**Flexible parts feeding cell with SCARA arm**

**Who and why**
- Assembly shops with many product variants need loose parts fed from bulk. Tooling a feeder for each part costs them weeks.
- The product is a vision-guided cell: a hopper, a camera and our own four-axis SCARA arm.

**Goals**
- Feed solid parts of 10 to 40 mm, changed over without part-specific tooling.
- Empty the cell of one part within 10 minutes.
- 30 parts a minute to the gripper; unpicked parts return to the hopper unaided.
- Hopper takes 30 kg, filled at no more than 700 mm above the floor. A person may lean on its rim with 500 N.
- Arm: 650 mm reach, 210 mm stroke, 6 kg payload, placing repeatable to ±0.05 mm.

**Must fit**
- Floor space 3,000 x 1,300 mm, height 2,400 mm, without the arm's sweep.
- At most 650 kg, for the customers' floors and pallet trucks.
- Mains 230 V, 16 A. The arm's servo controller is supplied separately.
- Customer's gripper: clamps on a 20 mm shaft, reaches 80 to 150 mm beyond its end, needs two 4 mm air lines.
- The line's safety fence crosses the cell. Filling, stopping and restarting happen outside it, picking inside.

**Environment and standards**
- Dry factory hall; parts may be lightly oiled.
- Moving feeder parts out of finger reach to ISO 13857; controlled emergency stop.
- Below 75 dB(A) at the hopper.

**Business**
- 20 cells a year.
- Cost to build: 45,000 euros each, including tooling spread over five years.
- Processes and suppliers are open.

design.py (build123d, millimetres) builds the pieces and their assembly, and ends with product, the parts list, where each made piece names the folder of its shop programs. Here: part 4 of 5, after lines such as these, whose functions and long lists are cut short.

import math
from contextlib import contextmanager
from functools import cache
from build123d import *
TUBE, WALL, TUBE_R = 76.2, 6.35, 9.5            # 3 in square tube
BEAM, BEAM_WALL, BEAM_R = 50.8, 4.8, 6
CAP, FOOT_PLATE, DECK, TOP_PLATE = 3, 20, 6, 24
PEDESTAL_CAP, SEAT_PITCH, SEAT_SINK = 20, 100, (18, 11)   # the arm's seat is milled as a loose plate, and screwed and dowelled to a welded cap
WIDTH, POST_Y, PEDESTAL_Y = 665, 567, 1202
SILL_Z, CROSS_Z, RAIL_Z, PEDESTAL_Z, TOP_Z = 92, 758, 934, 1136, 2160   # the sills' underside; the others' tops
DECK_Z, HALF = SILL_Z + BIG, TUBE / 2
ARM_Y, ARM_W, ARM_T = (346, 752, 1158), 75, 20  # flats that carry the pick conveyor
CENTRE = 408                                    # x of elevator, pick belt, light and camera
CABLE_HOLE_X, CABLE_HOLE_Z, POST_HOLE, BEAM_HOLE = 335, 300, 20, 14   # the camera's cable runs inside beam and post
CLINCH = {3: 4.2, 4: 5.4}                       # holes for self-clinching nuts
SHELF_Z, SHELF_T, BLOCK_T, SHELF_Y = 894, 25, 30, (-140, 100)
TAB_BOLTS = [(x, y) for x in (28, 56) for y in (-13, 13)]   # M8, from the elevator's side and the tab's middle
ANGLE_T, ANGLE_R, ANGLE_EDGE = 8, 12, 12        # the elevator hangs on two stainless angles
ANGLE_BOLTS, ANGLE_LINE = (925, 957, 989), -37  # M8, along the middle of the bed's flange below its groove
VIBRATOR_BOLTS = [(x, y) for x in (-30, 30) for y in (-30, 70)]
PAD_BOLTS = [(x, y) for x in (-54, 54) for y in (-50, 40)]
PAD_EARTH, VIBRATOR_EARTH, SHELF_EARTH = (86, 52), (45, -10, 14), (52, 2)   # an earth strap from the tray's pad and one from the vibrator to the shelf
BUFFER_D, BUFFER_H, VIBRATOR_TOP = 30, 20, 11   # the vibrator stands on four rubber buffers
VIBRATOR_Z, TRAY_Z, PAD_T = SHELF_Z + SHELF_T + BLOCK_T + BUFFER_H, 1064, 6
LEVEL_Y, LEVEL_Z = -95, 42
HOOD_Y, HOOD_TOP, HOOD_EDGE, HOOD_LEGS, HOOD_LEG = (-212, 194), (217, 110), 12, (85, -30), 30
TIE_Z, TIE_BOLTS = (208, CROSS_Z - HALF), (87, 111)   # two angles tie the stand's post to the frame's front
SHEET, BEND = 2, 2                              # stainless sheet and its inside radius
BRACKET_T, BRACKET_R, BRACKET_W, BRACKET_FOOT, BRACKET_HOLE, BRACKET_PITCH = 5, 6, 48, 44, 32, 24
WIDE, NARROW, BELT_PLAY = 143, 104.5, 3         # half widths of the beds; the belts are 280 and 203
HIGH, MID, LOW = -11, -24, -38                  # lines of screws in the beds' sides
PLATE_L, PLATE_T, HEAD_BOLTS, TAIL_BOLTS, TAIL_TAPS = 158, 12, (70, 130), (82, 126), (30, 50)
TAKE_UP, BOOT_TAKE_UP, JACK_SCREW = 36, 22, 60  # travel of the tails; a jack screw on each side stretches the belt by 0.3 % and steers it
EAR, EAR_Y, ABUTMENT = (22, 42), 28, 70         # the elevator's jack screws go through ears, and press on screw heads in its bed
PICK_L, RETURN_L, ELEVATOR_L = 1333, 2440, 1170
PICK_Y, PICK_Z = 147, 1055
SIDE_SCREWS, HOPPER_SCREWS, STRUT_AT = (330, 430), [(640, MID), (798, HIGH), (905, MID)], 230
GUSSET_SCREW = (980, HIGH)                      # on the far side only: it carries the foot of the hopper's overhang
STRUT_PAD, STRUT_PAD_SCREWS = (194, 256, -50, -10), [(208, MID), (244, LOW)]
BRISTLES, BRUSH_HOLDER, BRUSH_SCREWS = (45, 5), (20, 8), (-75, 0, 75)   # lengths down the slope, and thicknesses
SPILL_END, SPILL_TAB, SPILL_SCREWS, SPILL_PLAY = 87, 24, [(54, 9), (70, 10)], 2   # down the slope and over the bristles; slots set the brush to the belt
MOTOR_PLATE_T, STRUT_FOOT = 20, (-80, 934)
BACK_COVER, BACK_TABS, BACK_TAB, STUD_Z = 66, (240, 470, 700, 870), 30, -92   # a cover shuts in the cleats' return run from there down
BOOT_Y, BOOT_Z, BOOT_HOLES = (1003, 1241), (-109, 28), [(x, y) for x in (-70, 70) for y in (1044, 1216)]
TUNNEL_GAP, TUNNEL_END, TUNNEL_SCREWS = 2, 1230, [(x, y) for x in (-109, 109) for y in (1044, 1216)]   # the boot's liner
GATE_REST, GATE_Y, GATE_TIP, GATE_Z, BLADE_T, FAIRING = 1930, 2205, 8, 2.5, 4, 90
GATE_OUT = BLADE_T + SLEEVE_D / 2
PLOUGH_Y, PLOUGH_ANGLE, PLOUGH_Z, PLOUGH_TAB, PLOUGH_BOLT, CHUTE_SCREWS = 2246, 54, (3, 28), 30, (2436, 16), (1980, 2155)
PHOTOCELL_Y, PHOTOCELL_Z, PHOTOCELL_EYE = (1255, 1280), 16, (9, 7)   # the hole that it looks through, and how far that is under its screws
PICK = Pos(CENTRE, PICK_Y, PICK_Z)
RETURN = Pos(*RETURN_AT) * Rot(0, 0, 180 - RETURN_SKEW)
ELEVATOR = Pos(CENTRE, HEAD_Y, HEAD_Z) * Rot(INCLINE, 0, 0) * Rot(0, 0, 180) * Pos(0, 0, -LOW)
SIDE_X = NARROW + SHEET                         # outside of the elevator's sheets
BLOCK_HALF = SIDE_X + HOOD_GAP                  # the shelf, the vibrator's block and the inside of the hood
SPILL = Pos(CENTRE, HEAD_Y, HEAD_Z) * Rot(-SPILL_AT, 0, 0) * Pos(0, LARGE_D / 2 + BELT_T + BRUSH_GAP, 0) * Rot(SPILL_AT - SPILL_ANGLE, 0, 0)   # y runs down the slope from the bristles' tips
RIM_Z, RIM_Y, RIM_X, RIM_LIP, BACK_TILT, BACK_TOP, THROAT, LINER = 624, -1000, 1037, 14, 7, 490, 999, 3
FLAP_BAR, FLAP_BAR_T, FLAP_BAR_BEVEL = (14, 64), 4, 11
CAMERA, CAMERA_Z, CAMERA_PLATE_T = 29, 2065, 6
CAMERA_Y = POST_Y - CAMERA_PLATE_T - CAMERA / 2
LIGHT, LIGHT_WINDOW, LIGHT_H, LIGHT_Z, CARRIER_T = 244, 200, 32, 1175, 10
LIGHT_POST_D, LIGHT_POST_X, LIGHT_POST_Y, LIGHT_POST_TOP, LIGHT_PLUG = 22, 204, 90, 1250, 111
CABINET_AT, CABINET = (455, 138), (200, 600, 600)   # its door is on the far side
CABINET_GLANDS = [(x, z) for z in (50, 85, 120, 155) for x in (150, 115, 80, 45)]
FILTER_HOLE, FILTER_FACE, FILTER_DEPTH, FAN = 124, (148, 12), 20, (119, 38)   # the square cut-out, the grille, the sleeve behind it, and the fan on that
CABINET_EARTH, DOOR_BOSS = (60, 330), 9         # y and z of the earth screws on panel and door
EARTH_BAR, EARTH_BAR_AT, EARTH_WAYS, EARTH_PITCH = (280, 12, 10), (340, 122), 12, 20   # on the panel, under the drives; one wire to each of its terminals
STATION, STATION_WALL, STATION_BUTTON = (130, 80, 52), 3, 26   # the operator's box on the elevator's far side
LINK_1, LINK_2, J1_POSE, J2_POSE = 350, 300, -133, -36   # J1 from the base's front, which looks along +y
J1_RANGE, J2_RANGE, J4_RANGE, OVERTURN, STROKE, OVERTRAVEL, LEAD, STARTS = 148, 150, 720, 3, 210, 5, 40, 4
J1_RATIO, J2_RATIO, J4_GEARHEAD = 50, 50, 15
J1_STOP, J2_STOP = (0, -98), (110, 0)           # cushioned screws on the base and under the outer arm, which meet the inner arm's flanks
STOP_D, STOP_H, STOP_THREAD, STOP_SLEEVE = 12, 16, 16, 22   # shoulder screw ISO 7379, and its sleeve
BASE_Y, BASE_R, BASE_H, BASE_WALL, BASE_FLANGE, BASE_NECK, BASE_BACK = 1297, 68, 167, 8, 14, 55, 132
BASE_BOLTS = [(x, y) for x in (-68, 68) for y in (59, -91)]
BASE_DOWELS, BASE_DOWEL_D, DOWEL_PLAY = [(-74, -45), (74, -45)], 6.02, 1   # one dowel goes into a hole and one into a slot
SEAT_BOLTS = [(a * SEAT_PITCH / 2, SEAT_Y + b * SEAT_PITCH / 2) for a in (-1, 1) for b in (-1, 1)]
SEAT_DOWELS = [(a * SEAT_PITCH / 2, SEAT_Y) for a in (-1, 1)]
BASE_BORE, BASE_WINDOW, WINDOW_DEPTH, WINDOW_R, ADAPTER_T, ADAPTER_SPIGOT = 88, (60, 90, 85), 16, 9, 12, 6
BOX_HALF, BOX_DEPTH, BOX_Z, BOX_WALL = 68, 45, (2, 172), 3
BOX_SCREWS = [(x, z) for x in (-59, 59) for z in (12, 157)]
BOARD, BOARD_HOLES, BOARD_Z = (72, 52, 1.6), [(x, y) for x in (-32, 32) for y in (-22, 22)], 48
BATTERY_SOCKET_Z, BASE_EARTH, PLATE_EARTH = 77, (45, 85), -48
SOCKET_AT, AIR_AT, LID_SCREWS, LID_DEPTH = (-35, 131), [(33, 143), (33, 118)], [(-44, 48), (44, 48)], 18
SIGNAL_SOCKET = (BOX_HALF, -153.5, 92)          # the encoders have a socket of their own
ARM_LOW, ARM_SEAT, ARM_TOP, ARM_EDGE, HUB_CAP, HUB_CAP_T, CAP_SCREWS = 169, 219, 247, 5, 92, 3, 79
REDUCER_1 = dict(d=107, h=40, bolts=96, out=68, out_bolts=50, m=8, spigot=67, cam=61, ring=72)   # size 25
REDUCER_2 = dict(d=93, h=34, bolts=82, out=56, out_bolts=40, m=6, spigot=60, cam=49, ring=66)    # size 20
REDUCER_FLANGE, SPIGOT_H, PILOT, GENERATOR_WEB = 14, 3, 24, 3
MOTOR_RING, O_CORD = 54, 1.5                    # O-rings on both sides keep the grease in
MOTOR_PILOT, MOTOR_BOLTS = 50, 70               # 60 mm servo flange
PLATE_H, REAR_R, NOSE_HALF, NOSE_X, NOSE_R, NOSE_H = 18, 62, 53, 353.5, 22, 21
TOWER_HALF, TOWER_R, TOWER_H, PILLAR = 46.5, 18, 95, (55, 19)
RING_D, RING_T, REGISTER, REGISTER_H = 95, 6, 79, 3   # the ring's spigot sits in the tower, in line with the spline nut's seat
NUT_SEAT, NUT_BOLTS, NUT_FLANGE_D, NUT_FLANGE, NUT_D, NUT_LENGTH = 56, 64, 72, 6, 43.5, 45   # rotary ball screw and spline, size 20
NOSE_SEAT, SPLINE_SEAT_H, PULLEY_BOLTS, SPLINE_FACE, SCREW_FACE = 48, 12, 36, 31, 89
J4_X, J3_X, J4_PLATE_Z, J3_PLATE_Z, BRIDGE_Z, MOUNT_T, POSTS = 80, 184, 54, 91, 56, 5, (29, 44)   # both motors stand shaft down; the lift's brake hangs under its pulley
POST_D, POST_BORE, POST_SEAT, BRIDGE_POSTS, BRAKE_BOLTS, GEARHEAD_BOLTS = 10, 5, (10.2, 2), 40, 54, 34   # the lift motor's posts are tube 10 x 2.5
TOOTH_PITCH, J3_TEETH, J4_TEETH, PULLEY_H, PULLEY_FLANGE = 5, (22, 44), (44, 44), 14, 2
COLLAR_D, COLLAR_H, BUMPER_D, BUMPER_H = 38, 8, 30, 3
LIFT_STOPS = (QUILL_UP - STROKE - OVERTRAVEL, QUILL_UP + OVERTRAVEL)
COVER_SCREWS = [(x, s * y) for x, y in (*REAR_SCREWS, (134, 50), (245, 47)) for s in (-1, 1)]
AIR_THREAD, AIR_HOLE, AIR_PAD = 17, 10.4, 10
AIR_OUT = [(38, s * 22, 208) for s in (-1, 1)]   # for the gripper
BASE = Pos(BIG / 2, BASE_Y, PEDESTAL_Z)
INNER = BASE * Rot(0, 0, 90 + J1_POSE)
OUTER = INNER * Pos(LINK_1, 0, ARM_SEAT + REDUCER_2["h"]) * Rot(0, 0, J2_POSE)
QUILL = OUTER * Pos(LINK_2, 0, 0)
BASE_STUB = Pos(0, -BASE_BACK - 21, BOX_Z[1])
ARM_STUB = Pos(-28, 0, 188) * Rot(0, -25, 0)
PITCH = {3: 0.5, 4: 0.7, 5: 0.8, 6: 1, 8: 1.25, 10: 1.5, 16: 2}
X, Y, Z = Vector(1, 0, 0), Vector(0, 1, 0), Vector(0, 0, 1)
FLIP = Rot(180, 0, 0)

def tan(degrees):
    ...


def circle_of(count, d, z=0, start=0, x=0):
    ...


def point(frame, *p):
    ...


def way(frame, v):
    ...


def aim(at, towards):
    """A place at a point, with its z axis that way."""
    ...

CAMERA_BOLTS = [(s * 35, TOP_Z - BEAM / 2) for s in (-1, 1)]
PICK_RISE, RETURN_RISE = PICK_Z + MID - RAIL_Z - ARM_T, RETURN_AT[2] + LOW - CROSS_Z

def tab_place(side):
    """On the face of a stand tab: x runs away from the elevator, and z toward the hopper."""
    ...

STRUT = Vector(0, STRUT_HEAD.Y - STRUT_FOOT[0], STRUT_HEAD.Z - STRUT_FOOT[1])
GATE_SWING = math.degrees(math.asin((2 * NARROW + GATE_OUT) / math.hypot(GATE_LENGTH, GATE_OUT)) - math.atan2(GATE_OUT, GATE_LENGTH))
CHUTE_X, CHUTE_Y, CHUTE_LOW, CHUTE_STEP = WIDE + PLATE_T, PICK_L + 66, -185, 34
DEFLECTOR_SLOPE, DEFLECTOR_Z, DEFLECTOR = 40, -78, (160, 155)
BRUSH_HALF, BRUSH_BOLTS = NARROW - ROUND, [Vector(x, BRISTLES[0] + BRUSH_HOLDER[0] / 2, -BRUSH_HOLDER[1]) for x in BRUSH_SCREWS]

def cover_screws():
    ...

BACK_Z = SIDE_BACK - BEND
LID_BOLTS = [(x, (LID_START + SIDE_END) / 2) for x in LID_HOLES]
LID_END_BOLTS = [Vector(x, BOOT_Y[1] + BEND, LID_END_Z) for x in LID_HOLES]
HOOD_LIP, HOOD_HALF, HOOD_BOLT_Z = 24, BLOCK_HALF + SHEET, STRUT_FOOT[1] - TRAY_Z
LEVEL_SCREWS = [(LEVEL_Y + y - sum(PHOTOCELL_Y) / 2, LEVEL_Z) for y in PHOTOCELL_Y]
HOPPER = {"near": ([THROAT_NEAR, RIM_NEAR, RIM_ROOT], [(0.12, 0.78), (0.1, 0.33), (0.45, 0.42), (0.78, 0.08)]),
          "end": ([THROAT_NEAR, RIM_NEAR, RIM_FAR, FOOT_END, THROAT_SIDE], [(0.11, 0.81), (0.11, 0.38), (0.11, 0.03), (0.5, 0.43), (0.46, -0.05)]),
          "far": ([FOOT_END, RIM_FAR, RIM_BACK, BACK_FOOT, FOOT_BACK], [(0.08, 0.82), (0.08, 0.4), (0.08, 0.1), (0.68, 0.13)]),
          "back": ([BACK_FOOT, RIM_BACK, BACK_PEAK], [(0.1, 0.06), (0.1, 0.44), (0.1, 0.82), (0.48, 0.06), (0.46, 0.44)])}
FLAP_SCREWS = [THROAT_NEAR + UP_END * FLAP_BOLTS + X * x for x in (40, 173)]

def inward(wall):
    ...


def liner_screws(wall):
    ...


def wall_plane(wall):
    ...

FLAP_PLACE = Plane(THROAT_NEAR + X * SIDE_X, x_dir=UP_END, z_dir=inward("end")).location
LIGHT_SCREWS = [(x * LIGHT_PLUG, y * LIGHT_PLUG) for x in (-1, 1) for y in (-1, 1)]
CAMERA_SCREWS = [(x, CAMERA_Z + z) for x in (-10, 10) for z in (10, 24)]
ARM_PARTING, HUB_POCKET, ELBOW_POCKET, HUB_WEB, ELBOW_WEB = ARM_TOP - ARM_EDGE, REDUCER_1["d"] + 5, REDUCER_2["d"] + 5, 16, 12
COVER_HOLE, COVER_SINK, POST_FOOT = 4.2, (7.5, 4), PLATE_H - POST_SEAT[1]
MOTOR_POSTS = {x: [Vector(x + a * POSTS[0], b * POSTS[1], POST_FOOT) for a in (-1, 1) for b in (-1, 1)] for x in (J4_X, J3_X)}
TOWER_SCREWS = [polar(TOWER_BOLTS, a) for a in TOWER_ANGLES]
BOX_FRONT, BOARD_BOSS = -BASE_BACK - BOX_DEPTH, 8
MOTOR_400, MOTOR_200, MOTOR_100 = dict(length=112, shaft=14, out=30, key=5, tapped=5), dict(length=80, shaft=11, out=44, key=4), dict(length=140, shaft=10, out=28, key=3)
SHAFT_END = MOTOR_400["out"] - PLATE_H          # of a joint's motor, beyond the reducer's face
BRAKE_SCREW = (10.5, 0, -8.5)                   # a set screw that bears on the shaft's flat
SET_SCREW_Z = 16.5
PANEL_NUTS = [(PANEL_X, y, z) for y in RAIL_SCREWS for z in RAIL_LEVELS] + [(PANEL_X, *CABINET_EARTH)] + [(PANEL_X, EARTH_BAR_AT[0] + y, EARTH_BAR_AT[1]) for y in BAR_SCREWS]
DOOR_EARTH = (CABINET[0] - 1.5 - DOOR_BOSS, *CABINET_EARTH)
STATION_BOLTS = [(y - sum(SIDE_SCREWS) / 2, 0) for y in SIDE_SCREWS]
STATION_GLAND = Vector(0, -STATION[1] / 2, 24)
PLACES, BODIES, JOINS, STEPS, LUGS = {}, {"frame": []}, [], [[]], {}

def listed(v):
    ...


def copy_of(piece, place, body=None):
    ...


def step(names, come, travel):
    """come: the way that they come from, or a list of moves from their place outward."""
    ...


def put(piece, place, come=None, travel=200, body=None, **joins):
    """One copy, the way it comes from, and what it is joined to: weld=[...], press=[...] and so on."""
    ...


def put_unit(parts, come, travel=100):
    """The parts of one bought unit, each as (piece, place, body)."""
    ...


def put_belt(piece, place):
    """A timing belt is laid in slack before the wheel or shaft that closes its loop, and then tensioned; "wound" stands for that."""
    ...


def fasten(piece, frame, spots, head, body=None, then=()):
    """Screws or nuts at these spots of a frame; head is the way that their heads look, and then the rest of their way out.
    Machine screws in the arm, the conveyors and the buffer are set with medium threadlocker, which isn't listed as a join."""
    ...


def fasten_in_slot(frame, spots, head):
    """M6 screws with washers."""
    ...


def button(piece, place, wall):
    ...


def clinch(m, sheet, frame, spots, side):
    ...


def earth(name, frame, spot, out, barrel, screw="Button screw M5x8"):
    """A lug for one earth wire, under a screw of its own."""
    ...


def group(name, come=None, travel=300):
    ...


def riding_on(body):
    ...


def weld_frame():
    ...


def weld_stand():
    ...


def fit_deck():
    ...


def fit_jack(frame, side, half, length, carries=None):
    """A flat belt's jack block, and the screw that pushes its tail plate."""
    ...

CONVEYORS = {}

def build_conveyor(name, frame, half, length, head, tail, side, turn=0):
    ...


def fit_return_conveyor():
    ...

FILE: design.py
def fit_pick_conveyor():
    with group("pick conveyor", [Z * 5, -Y * 1700]):
        build_conveyor("pick", PICK, WIDE, PICK_L, LOW, MID, 1, 180)
        for s in (-1, 1):
            fit_jack(PICK, s, WIDE, PICK_L)
        brackets = [PICK * Pos(s * WIDE, y - PICK_Y, MID - PICK_RISE) * Rot(0, 0, 90 - 90 * s) for y in ARM_Y for s in (-1, 1)]
        for b in brackets:
            put("Pick bracket", b, way(b, X), 60)
            fasten_in_slot(b, [(BRACKET_T, s * BRACKET_PITCH / 2, PICK_RISE) for s in (-1, 1)], X)
    for b in brackets:
        fasten("Cap screw M6x16", b, [(BRACKET_HOLE, s * BRACKET_PITCH / 2, BRACKET_T) for s in (-1, 1)], Z)
    with group("transfer chute", [Z * 12, Y * 400]):
        chute = put("Transfer chute", PICK)
        clinch(3, chute, PICK, [(CHUTE_X, y, PHOTOCELL_Z) for y in PHOTOCELL_Y], -X)
        put("Deflector", PICK * Pos(CHUTE_X, CHUTE_Y, DEFLECTOR_Z) * Rot(0, -DEFLECTOR_SLOPE, 0) * Pos(0, -BEND, 0), -Y, 400, weld=[chute])
        cell = PICK * Plane((CHUTE_X + SHEET, sum(PHOTOCELL_Y) / 2, PHOTOCELL_Z), x_dir=Y, z_dir=X).location
        put("Photocell", cell, X, 30)
        fasten("Cap screw M3x16", PICK, [(CHUTE_X + SHEET + 11, y, PHOTOCELL_Z) for y in PHOTOCELL_Y], X)
    for s in (-1, 1):
        fasten("Button screw M5x12", PICK, [(s * (CHUTE_X + SHEET), PICK_L - d, MID) for d in TAIL_TAPS], X * s)


def tie_stand():
    for z in TIE_Z:
        tie = Plane((CENTRE + HALF, 0, z), x_dir=X, z_dir=-Y).location
        put("Stand tie", tie, (X - Y).normalized(), 40)
        fasten("Cap screw M6x12", tie, [(BRACKET_HOLE, s * BRACKET_PITCH / 2, BRACKET_T) for s in (-1, 1)], Z)
        fasten("Cap screw M6x12", tie, [(BRACKET_T, 0, y) for y in TIE_BOLTS], X)


def fit_buffer():
    seat, base, tray = Pos(CENTRE, 0, SHELF_Z + SHELF_T), Pos(CENTRE, 0, VIBRATOR_Z), Pos(CENTRE, 0, TRAY_Z)
    put("Vibrator block", seat, -Y, 300)
    with group("buffer", Z, 300):
        with group("tray"):
            put("Tray pad", tray * Pos(0, 0, -PAD_T), -Z, 30, weld=[put("Tray", tray)])
        put("Vibrator", base, -Z, 60)
        fasten("Cap screw M5x16", tray, [(x, y, -PAD_T - VIBRATOR_TOP) for x, y in PAD_BOLTS], -Z)
        step([copy_of("Rubber buffer", base * Pos(x, y, 0)) for x, y in VIBRATOR_BOLTS], -Z, 30)
        earth("tray", tray, (*PAD_EARTH, -PAD_T), -Z, -Y, "Button screw M5x6")
        earth("vibrator", base, VIBRATOR_EARTH, X, -Y)
    fasten("Cap screw M8x65", seat, [(x, y, -SHELF_T) for x, y in VIBRATOR_BOLTS], -Z, then=[X * 90, -Y * 1000])
    for name, y in zip(("shelf to tray", "shelf to vibrator"), SHELF_EARTH):
        earth(name, seat, (BLOCK_HALF, y, -SHELF_T / 2), X, Z)


def fit_hood():
    tray = Pos(CENTRE, 0, TRAY_Z)
    with group("hood", Z, 300):
        side = put("Hood side", tray * Plane.YZ.offset(BLOCK_HALF).location, X, 30, weld=[put("Hood", tray)])
        clinch(3, side, tray, [(BLOCK_HALF, *spot) for spot in LEVEL_SCREWS], -X)
        put("Photocell", tray * Plane((HOOD_HALF, LEVEL_Y, LEVEL_Z), x_dir=Y, z_dir=X).location, X, 30)
        fasten("Cap screw M3x16", tray, [(HOOD_HALF + 11, *spot) for spot in LEVEL_SCREWS], X)
    for s in (-1, 1):
        fasten("Button screw M6x16", tray, [(s * HOOD_HALF, y, HOOD_BOLT_Z) for y in HOOD_LEGS], X * s)


def fit_operator_box():
    """It shares the far side sheet's two screws."""
    box = ELEVATOR * Plane((-SIDE_X, sum(SIDE_SCREWS) / 2, MID), x_dir=-Y, z_dir=-X).location
    with group("operator box", way(box, Z), 30):
        put("Operator box", box)
        fasten("Cable gland", box, [STATION_GLAND], -Y)
    fasten("Button screw M6x16", box, [(x, y, STATION_WALL) for x, y in STATION_BOLTS], Z, then=[way(box, Z) * 40])
    lid = box * Pos(0, 0, STATION[2])
    with group("operator box lid", way(box, Z), 60):
        put("Operator box lid", lid)
        for piece, s in (("Stop button", 1), ("Start button", -1)):
            button(piece, lid * Pos(s * STATION_BUTTON, 0, 0), STATION_WALL)


def fit_boot():
    """The elevator's jack screws, and the guards that shut its foot and its back."""
    back = way(ELEVATOR, -Z)
    for s in (-1, 1):
        fasten("Cap screw M8x12", ELEVATOR, [(s * NARROW, ELEVATOR_L - ABUTMENT, LOW + EAR_Y)], X * s)
        put("Jack screw", ELEVATOR * aim((s * (NARROW + PLATE_T / 2), ELEVATOR_L - ABUTMENT + 6.5 + JACK_SCREW, LOW + EAR_Y), Y), way(ELEVATOR, Y), JACK_SCREW + 6)
    with group("elevator back", back, 60):
        clinch(4, put("Elevator back", ELEVATOR), ELEVATOR, [(*spot, BACK_Z) for spot in LID_BOLTS], Z)
    with group("boot", -back, 200):
        put("Boot", ELEVATOR)
        put("Boot liner", ELEVATOR, back, 150)
        fasten("Tapping screw 3.5x25", ELEVATOR, [(*spot, BOOT_Z[1] + SHEET) for spot in TUNNEL_SCREWS], Z)
    for s in (-1, 1):
        fasten("Lock nut", ELEVATOR, [(s * (SIDE_X + SHEET), y, STUD_Z) for y in BACK_TABS], X * s)
        fasten("Button screw M5x12", ELEVATOR, [(s * (SIDE_X + PLATE_T), ELEVATOR_L - y, LOW) for y in TAIL_TAPS], X * s)
    with group("boot lid", back, 40):
        clinch(4, put("Boot lid", ELEVATOR), ELEVATOR, [c - Y * SHEET for c in LID_END_BOLTS], -Y)
    fasten("Button screw M4x6", ELEVATOR, [(*spot, BACK_Z - 2 * SHEET) for spot in LID_BOLTS], -Z)
    fasten("Button screw M4x6", ELEVATOR, [c + Y * SHEET for c in LID_END_BOLTS], Y)


def fit_discharge_chute():
    with group("discharge chute", way(SPILL, Y), 120):
        chute = put("Discharge chute", SPILL)
        for s in (-1, 1):
            clinch(4, chute, SPILL, [(s * (NARROW - SHEET), *spot) for spot in SPILL_SCREWS], X * -s)
        put("Strip brush", SPILL, [way(SPILL, Z) * 2, way(SPILL, -Y) * 80])
        fasten("Button screw M4x8", SPILL, [c - Z * SHEET for c in BRUSH_BOLTS], -Z)
    for s in (-1, 1):
        fasten("Button screw M4x6", SPILL, [(s * SIDE_X, *spot) for spot in SPILL_SCREWS], X * s)


def fit_elevator():
    front = way(ELEVATOR, Z)
    with group("elevator", [Z * 8, -Y * 900]):
        build_conveyor("elevator", ELEVATOR, NARROW, ELEVATOR_L, LOW, LOW, 1)
        fasten("Button screw M6x12", ELEVATOR, [(SIDE_X, y, MID) for y in SIDE_SCREWS], X)
        for s in (-1, 1):
            put("Strut pad", ELEVATOR * Plane.YZ.offset(SIDE_X if s > 0 else -BLOCK_HALF).location, way(ELEVATOR, X * s), 20)
            fasten("Button screw M6x16", ELEVATOR, [(s * BLOCK_HALF, *spot) for spot in STRUT_PAD_SCREWS], X * s)
        fit_operator_box()
        fit_discharge_chute()
        with group("elevator cover", (Z - Y).normalized(), 200):
            cover = put("Elevator cover", ELEVATOR)
            for s in (-1, 1):
                clinch(4, cover, ELEVATOR, [c + X * s * (NARROW - SHEET) for c in cover_screws()], X * -s)
        for s in (-1, 1):
            fasten("Button screw M4x6", ELEVATOR, [c + X * s * SIDE_X for c in cover_screws()], X * s)
        fit_boot()
    for s, bracket in ((-1, "Elevator bracket"), (1, "Far elevator bracket")):
        put(bracket, tab_place(s), [X * s * 20, -Y * 400])
        fasten("Cap screw M8x25", tab_place(s), [(*spot, ANGLE_T) for spot in TAB_BOLTS], Z)
        fasten("Cap screw M8x22", ELEVATOR, [(-s * (SIDE_X + ANGLE_T), y, ANGLE_LINE) for y in ANGLE_BOLTS], X * -s)
        strut = Plane((CENTRE + s * BLOCK_HALF, *STRUT_FOOT), x_dir=STRUT, z_dir=X * s).location
        put("Strut", strut, X * s, 20)
        fasten("Cap screw M6x25", strut, [(0, 0, 10), (STRUT.length, 0, 10)], Z)
    with group("hopper", front, 100):
        end = put("Hopper end wall", Pos())
        put("Hopper near wall", Pos(), -X, weld=[end])
        far = put("Hopper far wall", Pos(), -inward("far"), weld=[end])
        put("Hopper back wall", Pos(), -inward("back"), weld=[far])
        put("Hopper gusset", Pos(), -Z, 60, weld=[end, far])
        for wall in HOPPER:
            put(f"{wall.capitalize()} liner", wall_plane(wall).location, (inward(wall) + Z).normalized(), 60)
        for piece, z in (("Throat flap", 0), ("Flap bar", LINER)):
            put(piece, FLAP_PLACE * Pos(0, 0, z), [inward("end") * 30, Z * 500])
        fasten("Button screw M5x16", Pos(), [c + inward("end") * (LINER + FLAP_BAR_T) for c in FLAP_SCREWS], inward("end"))
        for wall in HOPPER:
            normal, screws = inward(wall), liner_screws(wall)
            fasten("Button screw M5x12", Pos(), [c + normal * LINER for c in screws[:len(HOPPER[wall][1])]], normal)
            fasten("Lock nut", Pos(), [c - normal * SHEET for c in screws], -normal)
    for s, spots, way_out in ((-1, HOPPER_SCREWS[:-1], [-front * 90, X * 800]), (-1, [HOPPER_SCREWS[-1], GUSSET_SCREW], [X * 800]), (1, HOPPER_SCREWS, [-X * 600])):
        fasten("Button screw M6x16", ELEVATOR, [(s * (SIDE_X + SHEET), *spot) for spot in spots], X * s, then=way_out)
    lip = RETURN * Pos(-NARROW - PLATE_T, 0, 0)
    put("Discharge lip", lip, way(RETURN, -X), 60)
    fasten("Button screw M5x12", lip, [(-SHEET, RETURN_L - y, MID) for y in TAIL_TAPS] + [(-SHEET, *PLOUGH_BOLT)], -X)
    fasten("Lock nut", lip, [(SHEET, *PLOUGH_BOLT)], X)


def fit_vision():
    light = Pos(CENTRE, CAMERA_Y, LIGHT_Z)
    with group("light", Z, 150):
        put("Light carrier", light)
        put("Light", light, -Z, 60)
        fasten("Button screw M4x16", light, [(x, y, CARRIER_T) for x, y in LIGHT_SCREWS], Z)
    fasten("Set screw M6x20", light, [(LIGHT_POST_X + LIGHT_POST_D / 2 + 20, s * LIGHT_POST_Y, CARRIER_T / 2) for s in (-1, 1)], X)
    put("Beam grommet", aim((CABLE_HOLE_X, POST_Y, TOP_Z - BEAM / 2), -Y), -Y, 20)
    put("Post grommet", aim((TUBE, POST_Y + HALF, CABLE_HOLE_Z), X), X, 20)
    with group("camera", -Y, 100):
        put("Camera bracket", Pos(CENTRE, POST_Y, TOP_Z) * Rot(90, 0, 0))
        put("Camera", Pos(CENTRE, CAMERA_Y, CAMERA_Z), -Y, 40)
        fasten("Cap screw M3x10", Pos(CENTRE, POST_Y, 0), [(x, 0, z) for x, z in CAMERA_SCREWS], Y)
        put("Lens", Pos(CENTRE, CAMERA_Y, CAMERA_Z), -Z, 20)
    fasten("Button screw M4x10", Pos(CENTRE, POST_Y - CAMERA_PLATE_T, 0), [(x, 0, z) for x, z in CAMERA_BOLTS], -Y)


def fit_reducer(joint, place, link, seal):
    """On a face from which the motor's shaft stands: the O-ring, the wave generator with its screw, and over them the greased cup."""
    out, title, body = way(place, Z), joint.capitalize(), f"{joint} rotor"
    put(seal, place * Pos(0, 0, -0.55), out, 40)
    put(f"{title} wave generator", place, out, 40, body=body)
    fasten("Cap screw M5x12", place, [(0, 0, SHAFT_END + GENERATOR_WEB)], Z, body)
    put_unit([(f"{title} circular spline", place, None), (f"{title} flexspline", *link)], out, 60)


def fit_stop(place):
    put("Stop sleeve", place, way(place, Z), 30)
    put("Stop screw", place, way(place, Z), 40)


def build_base():
    top = BASE * Pos(0, 0, BASE_H)
    put("Arm base", BASE)
    with group("shoulder drive", Z, 200):
        put("Motor adapter", top)
        face = top * Pos(0, 0, -ADAPTER_SPIGOT) * Rot(0, 0, -90)
        put("Motor O-ring", face * Pos(0, 0, 0.55), -Z, 20)
        put_unit([("Joint motor", face, None), ("Joint motor rotor", face, "shoulder rotor")], -Z, 60)
        fasten("Cap screw M5x16", face, circle_of(4, MOTOR_BOLTS, -7, 45), -Z)
        fit_reducer("shoulder", face * Pos(0, 0, ADAPTER_SPIGOT + ADAPTER_T), (INNER * Pos(0, 0, BASE_H + ADAPTER_T), "inner arm"), "Shoulder O-ring")
    fasten("Cap screw M5x40", top, circle_of(8, REDUCER_1["bolts"], ADAPTER_T + REDUCER_FLANGE, 22.5), Z)
    fit_stop(top * Pos(*J1_STOP))
    earth("base", BASE, (BASE_EARTH[0], -BASE_BACK, BASE_EARTH[1]), -Y, Z)
    with group("connector box", -Y, 80):
        put("Connector box", BASE)
        fasten("Battery socket", BASE, [(0, BOX_FRONT, BATTERY_SOCKET_Z)], -Y)
        fasten("Fitting nut", BASE, [(0, BOX_FRONT + BOX_WALL, BATTERY_SOCKET_Z)], Y)
        board = BASE * Plane((0, BOX_FRONT + BOX_WALL + BOARD_BOSS, BOARD_Z), x_dir=-X, z_dir=Y).location
        put("Arm board", board, Y, 60)
        fasten("Tapping screw 2.9x9.5", board, [(x, y, BOARD[2]) for x, y in BOARD_HOLES], Z)
        for piece, place, wall, lock in (("Conduit gland", BASE * BASE_STUB, 6, "Gland nut"), ("Arm socket", BASE * aim((SOCKET_AT[0], BOX_FRONT, SOCKET_AT[1]), -Y), BOX_WALL, "Socket nut"),
                                         ("Signal socket", BASE * aim(SIGNAL_SOCKET, X), BOX_WALL, "Gland nut")):
            put(piece, place, way(place, Z), 30)
            put(lock, place * Pos(0, 0, -wall - 5), way(place, -Z), 12)
        fasten("Air fitting", BASE, [(x, BOX_FRONT, z) for x, z in AIR_AT], -Y, then=[-Y * 10])
        fasten("Fitting nut", BASE, [(x, BOX_FRONT + BOX_WALL, z) for x, z in AIR_AT], Y)
        lid = BASE * Pos(0, BOX_FRONT, BOARD_Z) * Rot(90, 0, 0)
        with group("battery", -Y, 30):
            put("Battery lid", lid)
            put("Battery pack", lid * Pos(0, 0, 0.1), Y, 30)
        fasten("Tapping screw 2.9x13", lid, [(x, 0, 5) for x, _ in LID_SCREWS], Z)
    fasten("Cap screw M4x45", BASE, [(x, BOX_FRONT + 7, z) for x, z in BOX_SCREWS], -Y)


def fit_lift_brake():
    """The belt goes round the pulley before the bridge closes the way."""
    bridge, brake = OUTER * Pos(J3_X, 0, BRIDGE_Z), OUTER * Pos(J3_X, 0, BRIDGE_Z) * FLIP
    put_belt("Lift belt", OUTER * Pos(0, 0, SCREW_FACE - PULLEY_H + 2.5))
    step([copy_of("Brake post", bridge * Pos(0, s * BRIDGE_POSTS, MOUNT_T)) for s in (-1, 1)], -Z, 60)
    put("Brake bridge", bridge, -Z, 60)
    fasten("Cap screw M4x40", bridge, [(0, s * BRIDGE_POSTS, 0) for s in (-1, 1)], -Z)
    put_unit([("Brake", brake, None), ("Brake hub", brake, "lift rotor")], -Z, 40)
    fasten("Set screw M4x6", brake, [BRAKE_SCREW], X, "lift rotor")
    fasten("Cap screw M3x8", brake, circle_of(2, BRAKE_BOLTS, 3), Z)


def fit_motor(title, x, z):
    """A motor on its plate, shaft down, with its pulley."""
    lift, plate, body = title == "Lift", OUTER * Pos(x, 0, z), f"{title.lower()} rotor"
    face = plate * Pos(0, 0, MOUNT_T) * FLIP
    case = face * Rot(0, 0, 180 * lift)   # the lift motor's sockets look toward the elbow
    with group(f"{title.lower()} motor", Z, 200):
        put(f"{title} motor mount", plate)
        put_unit([(f"{title} motor", case, None), (f"{title} motor " + ("rotor" if lift else "output"), face, body)], Z, 60)
        fasten("Button screw M4x10" if lift else "Cap screw M3x12", face, circle_of(4, MOTOR_BOLTS if lift else GEARHEAD_BOLTS, MOUNT_T, 45), Z)
        wheel = OUTER * (Pos(x, 0, SCREW_FACE - 0.5) * FLIP if lift else Pos(x, 0, SPLINE_FACE + 1))
        put(f"{title} motor pulley", wheel, -Z, 50, body=body)
        fasten("Set screw M4x6", wheel, [((MOTOR_200 if lift else MOTOR_100)["shaft"] / 2 + 5, 0, SET_SCREW_Z)], X, body)
        if lift:
            fit_lift_brake()
    fasten("Cap screw M4x90" if lift else "Cap screw M4x55", OUTER, [c + Z * (z + MOUNT_T - POST_FOOT) for c in MOTOR_POSTS[x]], Z)


def build_outer_arm():
    plate = put("Outer arm plate", OUTER)
    put("Quill nose", QUILL, -Z, 30, press=[plate])
    face = OUTER * Pos(0, 0, PLATE_H) * FLIP * Rot(0, 0, -90)
    earth("outer arm", OUTER, (PLATE_EARTH, 0, PLATE_H), Z, X)
    put("Motor O-ring", face * Pos(0, 0, 0.55), Z, 20)
    put_unit([("Joint motor", face, None), ("Joint motor rotor", face, "elbow rotor")], Z, 60)
    fasten("Cap screw M5x16", face, circle_of(4, MOTOR_BOLTS, -7, 45), -Z)
    fit_reducer("elbow", face * Pos(0, 0, PLATE_H), (INNER * Pos(LINK_1, 0, ARM_SEAT + REDUCER_2["h"]) * FLIP, "inner arm"), "Reducer O-ring")
    fasten("Cap screw M5x25", OUTER, circle_of(8, REDUCER_2["bolts"], -REDUCER_FLANGE, 22.5), -Z)
    fit_stop(OUTER * Pos(*J2_STOP) * FLIP)
    spline = QUILL * Pos(0, 0, SPLINE_FACE)
    put_unit([("Spline bearing outer ring", spline, None), ("Spline nut", spline, "spline nut")], Z, 120)
    fasten("Cap screw M4x16", QUILL, circle_of(6, NUT_BOLTS, PLATE_H + NUT_FLANGE), Z)
    put("Spline pulley", spline, Z, 100, body="spline nut")
    fasten("Cap screw M5x20", spline, circle_of(4, PULLEY_BOLTS, PULLEY_H, 45), Z, "spline nut")
    for x, piece in ((J4_X, "Roll motor post"), (J3_X, "Lift motor post")):
        step([copy_of(piece, OUTER * Pos(c)) for c in MOTOR_POSTS[x]], Z, 100)
    fit_motor("Roll", J4_X, J4_PLATE_Z)
    put_belt("Roll belt", OUTER * Pos(0, 0, SPLINE_FACE + 3))
    fit_motor("Lift", J3_X, J3_PLATE_Z)
    screw = QUILL * Pos(0, 0, SCREW_FACE) * FLIP
    with group("quill", Z, 300):
        put("Nut ring", QUILL * Pos(0, 0, TOWER_H))
        put_unit([("Screw bearing outer ring", screw, None), ("Screw nut", screw, "screw nut"), ("Quill", QUILL, "quill")], Z, 270)
        fasten("Cap screw M4x14", QUILL, circle_of(6, NUT_BOLTS, TOWER_H + RING_T + NUT_FLANGE), Z)
        put("Screw pulley", screw, -Z, 260, body="screw nut")
        fasten("Cap screw M5x20", screw, circle_of(4, PULLEY_BOLTS, PULLEY_H, 45), Z, "screw nut")
    fasten("Cap screw M4x14", QUILL, [c + Z * (TOWER_H + RING_T) for c in TOWER_SCREWS], Z)
    with group("rear cover", Z, 200):
        put("Rear cover", OUTER)
        put("Conduit gland", OUTER * ARM_STUB, way(OUTER * ARM_STUB, Z), 30)
        put("Gland nut", OUTER * ARM_STUB * Pos(0, 0, -11), way(OUTER * ARM_STUB, -Z), 12)
        fasten("Air fitting", OUTER, AIR_OUT, Z, then=[Z * 10])
        fasten("Fitting nut", OUTER, [(x, y, z - AIR_PAD) for x, y, z in AIR_OUT], -Z)
    put("Front cover", OUTER, Z, 300)
    fasten("Tapping screw 3.5x25", OUTER, [(x, y, COVER_SINK[1]) for x, y in COVER_SCREWS], -Z)
    for face in (Pos(0, 0, SCREW_FACE + NUT_LENGTH - LIFT_STOPS[0]), Pos(0, 0, -NOSE_H - LIFT_STOPS[1]) * FLIP):
        put("Quill bumper", QUILL * face, way(face, Z), 50, body="quill", press=["Quill-1"])
        put("Stop collar", QUILL * face * Pos(0, 0, BUMPER_H), way(face, Z), 50, body="quill", clamp=["Quill-1"])


def fit_arm():
    seat = BASE * Pos(0, 0, -TOP_PLATE)
    for x, y in SEAT_DOWELS:
        put("Dowel", seat * Pos(x, y, -10), Z, 30, press=["Pedestal cap-1"])
    put("Pedestal plate", seat, Z, 60)
    fasten("Cap screw M10x30", BASE, [(*spot, -SEAT_SINK[1]) for spot in SEAT_BOLTS], Z)
    for x, y in BASE_DOWELS:
        put("Dowel", BASE * Pos(x, y, -10), Z, 30, press=["Pedestal plate-1"])
    with group("base", Z, 400):
        build_base()
    for spot in BASE_BOLTS:
        fasten("Cap screw M10x30", BASE, [(*spot, BASE_FLANGE)], Z)
    with riding_on("inner arm"):
        put("Inner arm", INNER, Z, 100)
        fasten("Cap screw M8x25", INNER, circle_of(8, REDUCER_1["out_bolts"], ARM_SEAT + HUB_WEB), Z)
        put("Hub cap", INNER * Pos(0, 0, ARM_TOP - HUB_CAP_T), Z, 20)
        fasten("Countersunk screw M3x8", INNER, circle_of(3, CAP_SCREWS, ARM_TOP, 60), Z)
    with group("outer arm", Z, 100), riding_on("outer arm"):
        build_outer_arm()
    fasten("Cap screw M6x20", INNER, circle_of(8, REDUCER_2["out_bolts"], ARM_SEAT - ELBOW_WEB, x=LINK_1), -Z, "inner arm", then=[-Z * 20, Y * 700])


def lay_out():
    with group("frame"):
        weld_frame()
    fit_deck()
    fit_return_conveyor()
    fit_pick_conveyor()
    with group("stand", -Y, 1200):
        weld_stand()
    tie_stand()
    fit_buffer()
    fit_elevator()
    fit_hood()
    fit_vision()
    fit_arm()


def copies(piece, shape):
    return [place * shape for place in PLACES[piece]]


# ---------------------------------------------------------------- the product
BLUE, YELLOW, BLACK, STEEL = "#123a85 paint", "#e0b91c paint", "#1c1c1c paint", "stainless steel"
MADE = [
    ("mild steel S235", BLUE, ["Pedestal", "Leg", "Near sill", "Far sill", "Front sill", "Rear sill", "Front rail", "Rear rail", "Far rail", "Gantry post", "Camera beam", "Brace", "Front cross tube",
                               "Rear cross tube", "Tube cap", "Beam cap", "Pedestal plate", "Pedestal foot", "Leg foot", "Deck", "Conveyor arm", "Light post", "Stand foot", "Stand post",
                               "Stand cross tube", "Stand rail", "Stand leg", "Stand leg foot", "Stand tab", "Shelf", "Stand tie", "Pedestal cap"]),
    ("stainless steel 304", STEEL, ["Bin rim side", "Bin rim end", "Bin rim leg", "Near guide", "Far guide", "Gate blade", "Gate fairing", "Gate sleeve", "Side chute", "Plough", "Discharge lip",
                                    "Transfer chute", "Deflector", "Elevator side", "Elevator cover", "Boot", "Hood", "Hood side", "Tray", "Tray pad", "Hopper near wall", "Hopper end wall", "Hopper far wall",
                                    "Hopper back wall", "Hopper gusset", "Elevator back", "Boot lid", "Discharge chute", "Elevator bracket", "Far elevator bracket", "Strut pad"]),
    ("steel C45", "zinc steel", [f"{belt} {role} pulley" for belt in ("Pick", "Return", "Elevator") for role in ("drive", "tail")]),
    ("aluminium 6063-T6", "aluminium", ["Pick bed", "Return bed", "Elevator bed"]),
    ("aluminium 6061-T6", "aluminium", ["Tail plate", "Motor plate", "Vibrator block", "Strut", "Gate block", "Motor adapter", "Nut ring", "Spline pulley", "Screw pulley", "Lift motor mount",
                                        "Roll motor mount", "Brake bridge", "Lift motor post", "Roll motor post", "Brake post", "Nip guard", "Guard post", "Jack block", "Boot plate", "Flap bar"]),
    ("aluminium 6061-T6", BLACK, ["Head plate", "Drive plate", "Light carrier", "Camera bracket"]),
    ("aluminium 6061-T6", YELLOW, ["Hub cap", "Quill nose"]),
    ("aluminium 5052-H32", "aluminium", ["Pick bracket", "Return bracket"]),
    ("aluminium A356", BLACK, ["Arm base"]),
    ("aluminium A356", YELLOW, ["Inner arm", "Outer arm plate"]),
    ("PA12", YELLOW, ["Rear cover", "Front cover"]),
    ("PA12", "black plastic", ["Connector box", "Battery lid"]),
    ("PP", "#26282a plastic", ["Near liner", "End liner", "Far liner", "Back liner"]),
    ("rubber NBR", "black rubber", ["Throat flap"]),
    ("HDPE", "white plastic", ["Boot liner"]),
    ("FR4", "green", ["Arm board"]),
]


def thread(m, spots, towards, depth, male=False, pitch=None):
    return [{"male": male, "d": m, "pitch": pitch or PITCH[m], "from": listed(Vector(s)), "to": listed(Vector(s) + towards * depth)} for s in spots]


def bought(name, grams, finish, material="steel", threads=()):
    return {"bought": name, "grams": grams, "finish": finish, "material": material, **({"threads": list(threads)} if threads else {})}


def reducer_parts(joint, name, grams, size):
    holes = thread(size["m"], circle_of(8, size["out_bolts"], size["h"]), -Z, 10.5)
    return {f"{joint} circular spline": bought(name, grams[0], "steel"), f"{joint} flexspline": bought(name, grams[1], "steel", threads=holes),
            f"{joint} wave generator": bought(name, grams[2], "steel")}


def pair(fixed, moving, name, grams, finish, threads=(), moving_threads=()):
    return {fixed: bought(name, grams[0], finish, threads=threads), moving: bought(name, grams[1], "steel", threads=moving_threads)}

def bought_pieces():
    origin, on_nut = [(0, 0, 0)], thread(5, circle_of(4, PULLEY_BOLTS, start=45), -Z, 9)
    ball_screw, dark, belt = "ball screw 20 x 40, four starts, on a hollow spline shaft, with rotary nut: seat 56, flange 72", "#3a3a38 paint", "#a6a6a2 rubber"
    set_screw = lambda shaft: thread(4, [(11, 0, SET_SCREW_Z)], -X, 11 - shaft / 2)
    isolator, station = "door-mounted main switch 230 V 20 A with earth terminal, shrouds and padlockable handle", "two-button control station 130 x 80 x 52, IP65, with screwed lid"
    cabinet = thread(16, [(x, CABINET[1], z) for x, z in CABINET_GLANDS], -Y, 6, pitch=1.5) + thread(5, PANEL_NUTS, -X, 8)
    return {
        **pair("Joint motor", "Joint motor rotor", "AC servo motor 200 V 400 W 1.27 N m 6000 rpm, 60 mm flange, keyed and tapped shaft with seal, absolute encoder", (1100, 350), BLACK,
               moving_threads=thread(5, [(0, 0, MOTOR_400["out"])], -Z, 12)),
        **pair("Lift motor", "Lift motor rotor", "AC servo motor 200 V 200 W 0.64 N m 7000 rpm, 60 mm flange, absolute encoder", (680, 180), BLACK, thread(4, circle_of(4, MOTOR_BOLTS, start=45), -Z, 7)),
        **pair("Roll motor", "Roll motor output", f"AC servo motor 200 V 100 W 0.32 N m 7000 rpm with holding brake 24 V 6 W 0.32 N m, {J4_GEARHEAD}:1 gearhead and absolute encoder", (850, 200), BLACK,
               thread(3, circle_of(4, GEARHEAD_BOLTS, start=45), -Z, 8)),
        **pair("Brake", "Brake hub", "spring-applied brake 24 V 6 W 1.3 N m", (200, 50), "blackened steel", moving_threads=thread(4, [BRAKE_SCREW], -X, 6)),
        **reducer_parts("Shoulder", f"strain wave reducer unit size 25, {J1_RATIO}:1, high-torque type, with crossed roller bearing", (900, 420, 180), REDUCER_1),
        **reducer_parts("Elbow", f"strain wave reducer unit size 20, {J2_RATIO}:1, high-torque type, with crossed roller bearing", (590, 280, 110), REDUCER_2),
        **pair("Spline bearing outer ring", "Spline nut", "rotary ball spline nut 20 in its own ball bearing: seat 56, flange 72", (220, 320), "steel", moving_threads=on_nut),
        **pair("Screw bearing outer ring", "Screw nut", ball_screw, (270, 380), "steel", moving_threads=on_nut),
        "Quill": bought(ball_screw, 500, "chrome"),
        "Stop collar": bought("clamp shaft collar 20 x 38 x 8 with its screw", 48, "chrome"),
        "Quill bumper": bought("urethane bumper washer for a 20 shaft, 30 x 3, 90 Shore A", 1.5, "#b4b4b0 rubber", "TPU"),
        "Stop screw": bought("shoulder screw ISO 7379 12 x 16, M10", 40, "blackened steel", threads=thread(10, origin, -Z, STOP_THREAD, True)),
        "Stop sleeve": bought("urethane buffer sleeve 12 x 22 x 16, 90 Shore A", 5, "black rubber", "TPU"),
        "Lift motor pulley": bought(f"timing pulley HTD 5M, {J3_TEETH[0]} teeth, bore 11 with keyway", 32, "aluminium", "aluminium", set_screw(MOTOR_200["shaft"])),
        "Roll motor pulley": bought(f"timing pulley HTD 5M, {J4_TEETH[0]} teeth, bore 10 with keyway", 130, "aluminium", "aluminium", set_screw(MOTOR_100["shaft"])),
        "Lift belt": bought("timing belt HTD 400-5M-9", 14, "black rubber", "rubber"),
        "Roll belt": bought("timing belt HTD 660-5M-9", 23, "black rubber", "rubber"),
        "Conduit gland": bought("cable gland M25 with spiral bend protection", 35, "black plastic", "PA6", thread(25, origin, -Z, 13, True, 1.5)),
        "Gland nut": bought("lock nut M25 x 1.5", 3, "black plastic", "PA6", thread(25, origin, Z, 5, pitch=1.5)),
        "Arm socket": bought("keyed circular panel socket M32, 17 poles, 250 V 10 A", 90, BLACK, "aluminium", thread(32, origin, -Z, 12, True, 1.5)),
        "Socket nut": bought("lock nut M32 x 1.5", 5, "black plastic", "PA6", thread(32, origin, Z, 5, pitch=1.5)),
        "Signal socket": bought("keyed circular panel socket M23 with M25 thread, 19 poles, 60 V 3 A", 60, BLACK, "aluminium", thread(25, origin, -Z, 12, True, 1.5)),
        "Air fitting": bought("push-in bulkhead air fitting, 4 mm tube", 8, "black plastic", "brass", thread(10, origin, -Z, AIR_THREAD, True, 1)),
        "Fitting nut": {"bought": "ISO4035 M10x1"},
        "Battery socket": bought("keyed two-pole panel socket M10, 30 V 2 A", 5, "black plastic", "PA6", thread(10, origin, -Z, 9, True, 1)),
        "Battery pack": bought("lithium encoder battery pack 3.6 V, 2 x AA, with protection and plug", 40, "#704090 plastic", "PVC"),
        **pair("Belt gearmotor", "Belt gearmotor output", "right-angle gear motor 230 V 3-phase 120 W 10:1, hollow shaft 15, with encoder", (3000, 400), dark),
        **pair("Elevator gearmotor", "Elevator gearmotor output", "worm gear motor 230 V 3-phase 180 W 50:1, self-locking, hollow shaft 15", (5900, 700), dark),
        "Bearing outer ring": {"bought": "BEARING 6002"}, "Bearing inner ring": {"bought": "BEARING 6002"},
        "Beam grommet": bought("rubber grommet for a 14 hole in 4.8 wall", 1, "black rubber", "rubber"),
        "Post grommet": bought("rubber grommet for a 20 hole in 6.35 wall", 3, "black rubber", "rubber"),
        "Gate pivot": bought("knurled thumb screw DIN 464 M6 x 40", 32, STEEL, "stainless steel 304", thread(6, origin, -Z, 40, True)),
        "Jack screw": bought(f"long socket set screw DIN 913 M6 x {JACK_SCREW}, flat point", 11, STEEL, "stainless steel 304", thread(6, origin, -Z, JACK_SCREW, True)),
        "Key": bought("parallel key DIN 6885 A 5 x 5 x 25", 5, "steel"),
        "Pick belt": bought("endless antistatic urethane conveyor belt 280 wide", 1800, belt, "TPU"),
        "Return belt": bought("endless antistatic urethane conveyor belt 203 wide", 2300, belt, "TPU"),
        "Elevator belt": bought("endless cleated urethane conveyor belt 203 wide", 1600, "#e4e4dc rubber", "TPU"),
        "Vibrator": bought("linear vibratory feeder drive 230 V 40 W", 7500, "#4a4a7a paint", threads=thread(8, VIBRATOR_BOLTS, Z, BUFFER_H + 3) + thread(5, [VIBRATOR_EARTH], -X, 10)),
        "Strip brush": bought("strip brush 201 long, nylon bristles 0.6 x 45, in an aluminium holder 20 x 8 with M4 threads", 120, "black plastic", "aluminium", thread(4, BRUSH_BOLTS, Z, BRUSH_HOLDER[1] - 1.5)),
        "Rubber buffer": bought("rubber-metal buffer 30 x 20, type B, M8 stud and M8 insert, 55 Shore A", 40, "black rubber", "rubber NR", thread(8, origin, Z, BUFFER_H, True) + thread(8, [(0, 0, -BUFFER_H)], Z, 12)),
        "Light": bought("square LED diffuse light 24 V 20 W, window 200", 900, "white plastic", "aluminium", thread(4, LIGHT_SCREWS, -Z, 9)),
        "Camera": bought("GigE camera 29 mm, C-mount, PoE 3 W", 90, dark, "aluminium", thread(3, [(x, CAMERA / 2, z - CAMERA_Z) for x, z in CAMERA_SCREWS], -Y, 5) + thread(25.4, origin, Z, 5, pitch=0.794)),
        "Lens": bought("C-mount lens 25 mm", 50, dark, "aluminium", thread(25.4, origin, Z, 4, True, 0.794)),
        "Photocell": bought("diffuse photoelectric sensor 24 V 0.5 W with background suppression, cut-off adjustable from 20 to 300", 15, "grey plastic", "PBT-GF30"),
        "Levelling foot": bought("levelling foot M16 x 105, pad 76", 550, "chrome", threads=thread(16, [(0, 0, 40)], Z, 106, True)),
        "Bin": {**bought("tote bin 460 x 255 x 110", 750, "black plastic", "PP"), "inside": "#c4c4c6 plastic"},
        "Cabinet": bought("stainless enclosure 600 x 600 x 200 with latched door and earth stud", 15500, STEEL, "stainless steel 304", cabinet),
        "Cabinet door": bought("stainless enclosure 600 x 600 x 200 with latched door and earth stud", 4700, STEEL, "stainless steel 304", thread(5, [DOOR_EARTH], X, DOOR_BOSS)),
        "Filter fan": bought(f"filter fan 24 V 6 W, 55 m3/h, IP54, snaps into a {FILTER_HOLE} square cut-out", 550, "grey plastic", "ABS V0"),
        "Outlet filter": bought(f"outlet filter with grille, IP54, snaps into a {FILTER_HOLE} square cut-out", 150, "grey plastic", "ABS V0"),
        "DIN rail": bought("DIN rail 35 x 7.5, 470 long", 160, "zinc steel"),
        "Belt inverter": bought("inverter 230 V 200 W with quick stop, two-channel safe torque off, and earth terminals for supply and motor, clips on DIN rail", 600, "dark grey plastic", "PC-ABS V0"),
        "Vibrator controller": bought("vibratory feeder controller 230 V 3 A with earth terminals for supply and load, clips on DIN rail", 350, "grey plastic", "PC-ABS V0"),
        "Power supply": bought("power supply 230 V to 24 V 120 W with earth terminal, clips on DIN rail", 600, "aluminium", "aluminium"),
        "PLC": bought("PLC 24 V 12 W with Ethernet and counter inputs, clips on DIN rail", 450, "dark grey plastic", "PC-ABS V0"),
        "Vision controller": bought("fanless vision computer 24 V 20 W with a PoE camera port, Ethernet and a trigger input, clips on DIN rail", 800, "aluminium", "aluminium"),
        "Ethernet switch": bought("five-port Ethernet switch 24 V 3 W, clips on DIN rail", 150, "grey plastic", "PC-ABS V0"),
        "Encoder splitter": bought("encoder splitter 24 V 2 W, RS-422, one input to two outputs, with a trigger channel, clips on DIN rail", 110, "grey plastic", "PC-ABS V0"),
        "Earth bar": bought(f"protective earth bar with {EARTH_WAYS} screw terminals for 1.5 to 6 mm2", 280, "brass", "brass"),
        "Safety relay": bought("two-channel safety relay 24 V 4 W with three instant and two off-delayed contacts and monitored reset, clips on DIN rail", 360, "yellow plastic", "PC-ABS V0"),
        "Contactor": bought("contactor 9 A with mirror contact, coil 24 V 2 W, clips on DIN rail", 320, "grey plastic", "PC-ABS V0"),
        "Main breaker": bought("two-pole circuit breaker 230 V 10 A, clips on DIN rail", 230, "white plastic", "PC-ABS V0"),
        "Main switch": bought(isolator, 130, "dark grey plastic", "PA6 V0", thread(22, origin, Z, 9, True, 1)),
        "Main switch handle": bought(isolator, 40, "red plastic", "PA6 V0", thread(22, origin, Z, 11, pitch=1)),
        "Operator box": bought(station, 130, "grey plastic", "PC", thread(16, [STATION_GLAND], Y, 2 * STATION_WALL, pitch=1.5)),
        "Operator box lid": bought(station, 45, "yellow plastic", "PC"),
        "Stop button": bought("emergency stop button 22 mm, two break contacts, 24 V", 60, "red plastic", "PA6", thread(22, origin, -Z, 12, True, 1)),
        "Start button": bought("push button 22 mm, one make contact, 24 V", 40, "green plastic", "PA6", thread(22, origin, -Z, 12, True, 1)),
        "Earth lug": bought("crimp ring terminal M5, 1.5 to 4 mm2", 2, "copper", "copper"),
        "Button nut": bought("ring nut M22 x 1", 3, "black plastic", "PA6", thread(22, origin, Z, 5, pitch=1)),
        "Cable gland": {"bought": "GLAND M16"}, "Washer": {"bought": "ISO7089 M6", "finish": STEEL}, "Stud": {"bought": "STUD M5x12", "finish": STEEL},
        **{f"{name} O-ring": {"bought": f"ORING {bore}x{O_CORD}"} for name, bore in (("Shoulder", REDUCER_1["ring"]), ("Reducer", REDUCER_2["ring"]), ("Motor", MOTOR_RING))},
        **{f"Clinch nut M{m}": {"bought": f"CLINCH M{m}", "finish": STEEL} for m in CLINCH},
        "Lock nut": {"bought": "ISO7040 M5", "finish": STEEL}, "Foot nut": {"bought": "ISO4035 M16"}, "Dowel": {"bought": "ISO2338 6x20"},
    }


def pieces():
    standards = {"Cap screw": "ISO4762", "Button screw": "ISO7380", "Countersunk screw": "ISO10642", "Set screw": "ISO4026", "Tapping screw": "TAPPING"}
    made = {name: {"folder": name.lower().replace(" ", "_"), "material": material, "finish": finish} for material, finish, names in MADE for name in names}
    screws = {name: {"bought": f"{standards[kind]} {size}", **({"finish": STEEL} if kind == "Button screw" else {})} for name in PLACES for kind, _, size in [name.rpartition(" ")] if kind in standards}
    return {**made, **bought_pieces(), **screws}


def hinge(name, on, moves, at, axis=Z, **more):
    return {"name": name, "type": "hinge", "on": on, "moves": moves, "at": listed(at), "axis": listed(axis), **more}


def joints():
    """The arm's ranges are its controller's, which also keeps the quill away from the connector box, its cables and the gantry.
    The cushioned stops lie 3 degrees beyond the ranges of shoulder and elbow. The lift runs to its bumpers; the controller uses 210 of that, and keeps 5 from each."""
    gate = point(RETURN, NARROW + GATE_OUT, GATE_Y, GATE_Z)
    return [
        hinge("shoulder", "frame", "inner arm", point(BASE, 0, 0, ARM_SEAT - 11), range=[-J1_RANGE - J1_POSE, J1_RANGE - J1_POSE]),
        hinge("elbow", "inner arm", "outer arm", point(OUTER, 0, 0, -23), range=[-J2_RANGE - J2_POSE, J2_RANGE - J2_POSE]),
        hinge("roll", "outer arm", "spline nut", point(QUILL, 0, 0, PLATE_H), range=[-J4_RANGE, J4_RANGE]),
        {"name": "lift", "type": "slide", "on": "spline nut", "moves": "quill", "at": listed(point(QUILL, 0, 0, PLATE_H)), "axis": listed(Z), "range": list(LIFT_STOPS)},
        hinge("shoulder rotor", "frame", "shoulder rotor", point(BASE, 0, 0, 120)),
        hinge("elbow rotor", "outer arm", "elbow rotor", point(OUTER, 0, 0, 60)),
        hinge("screw nut", "outer arm", "screw nut", point(QUILL, 0, 0, TOWER_H + 10)),
        hinge("lift rotor", "outer arm", "lift rotor", point(OUTER, J3_X, 0, 130)),
        hinge("roll rotor", "outer arm", "roll rotor", point(OUTER, J4_X, 0, 100)),
        *[hinge(f"{name} {role}", "frame", f"{name} {role}", c[role], c["axis"]) for name, c in CONVEYORS.items() for role in ("drive", "tail")],
        hinge("gate", "frame", "gate", gate, -Z, range=[0, round(GATE_SWING, 2)], holds_by=["Gate pivot-2", "Gate sleeve-2"]),   # set by hand, and clamped by its thumb screw
    ]


def stops():
    return [
        {"joint": "gate", "at": 0, "between": ["Gate blade-1", "Gate sleeve-1"]},
        {"joint": "gate", "at": round(GATE_SWING, 2), "between": ["Gate blade-1", "Far guide-1"]},
        {"joint": "lift", "at": LIFT_STOPS[0], "between": ["Quill bumper-1", "Screw nut-1"]},
        {"joint": "lift", "at": LIFT_STOPS[1], "between": ["Quill bumper-2", "Quill nose-1"]},
        *[{"joint": "shoulder", "at": s * (J1_RANGE + OVERTURN) - J1_POSE, "between": ["Inner arm-1", "Stop sleeve-1"]} for s in (-1, 1)],
        *[{"joint": "elbow", "at": s * (J2_RANGE + OVERTURN) - J2_POSE, "between": ["Stop sleeve-2", "Inner arm-1"]} for s in (-1, 1)],
    ]


def couples():
    return [
        {"follows": "shoulder rotor", "drive": "shoulder", "ratio": -J1_RATIO, "between": ["Shoulder wave generator-1", "Shoulder flexspline-1"], "unit": True},
        {"follows": "elbow rotor", "drive": "elbow", "ratio": J2_RATIO, "between": ["Elbow wave generator-1", "Elbow flexspline-1"], "unit": True},
        {"follows": "screw nut", "drive": "lift", "ratio": -360 / LEAD, "between": ["Screw nut-1", "Quill-1"], "unit": True},   # the nut also turns 1:1 with the roll
        {"follows": "lift rotor", "drive": "screw nut", "between": ["Lift motor pulley-1", "Screw pulley-1"], "belt": "Lift belt-1"},
        {"follows": "roll rotor", "drive": "roll", "between": ["Roll motor pulley-1", "Spline pulley-1"], "belt": "Roll belt-1"},
        *[{"follows": f"{name} tail", "drive": f"{name} drive", "between": c["wheels"][::-1], "belt": c["belt"]} for name, c in CONVEYORS.items()],
    ]


def drives():
    """The arm's controller limits the currents to the reducers' peak torques, and slows the axes as the payload rises:
    with 6 kg the lift accelerates at 12 m/s2, which keeps the shoulder's bearing under its 156 N m."""
    return [
        {"joint": "shoulder", "by": ["Joint motor-1", "Joint motor rotor-1"], "rated": 51, "peak": 127, "speed": 440},   # the reducers' limits; the motor turns 3670 rpm
        {"joint": "elbow", "by": ["Joint motor-2", "Joint motor rotor-2"], "rated": 33, "peak": 73, "speed": 700},
        {"joint": "lift", "by": ["Lift motor-1", "Lift motor rotor-1"], "rated": 180, "peak": 540, "speed": 2000, "brake": True, "with": "roll"},   # the nut turns 3000 rpm
        {"joint": "roll", "by": ["Roll motor-1", "Roll motor output-1"], "rated": 3.7, "peak": 11, "speed": 2500, "brake": True},   # the two brakes together hold 400 N
        {"joint": "pick drive", "by": CONVEYORS["pick"]["motor"], "rated": 6.5, "peak": 13, "speed": 840},               # 35 m/min
        {"joint": "return drive", "by": CONVEYORS["return"]["motor"], "rated": 4.2, "peak": 8.4, "speed": 1300},        # at 78 Hz, to keep up with it
        {"joint": "elevator drive", "by": CONVEYORS["elevator"]["motor"], "rated": 30, "peak": 55, "speed": 168},       # 7 m/min
    ]


def lead(d, frame, corners, body="frame", finish="black rubber"):
    """A cable along straight runs, bent at each corner to four diameters or what the runs allow."""
    spots = [point(frame, c) for c in corners]
    ways = [(b - a).normalized() for a, b in zip(spots, spots[1:])]
    through = [(spots[0], ways[0])]
    for k, corner in enumerate(spots[1:-1]):
        room = min((corner - spots[j]).length * (0.9 if j in (0, len(ways)) else 0.49) for j in (k, k + 2))
        back = min(4 * d * tan(ways[k].get_angle(ways[k + 1]) / 2) + d / 2, room)
        through += [(corner - ways[k] * back, ways[k]), (corner + ways[k + 1] * back, ways[k + 1])]
    return {"d": d, "finish": finish, "through": [[body, listed(at), listed(to)] for at, to in through + [(spots[-1], ways[-1])]]}


EARTH = "green plastic"


def lug_end(name, frame=Pos()):
    """The mouth of a lug's barrel and a point 20 ahead of it, in a frame's axes."""
    return [point(frame.inverse() * LUGS[name], x, 0, 2.6) for x in (15, 35)]
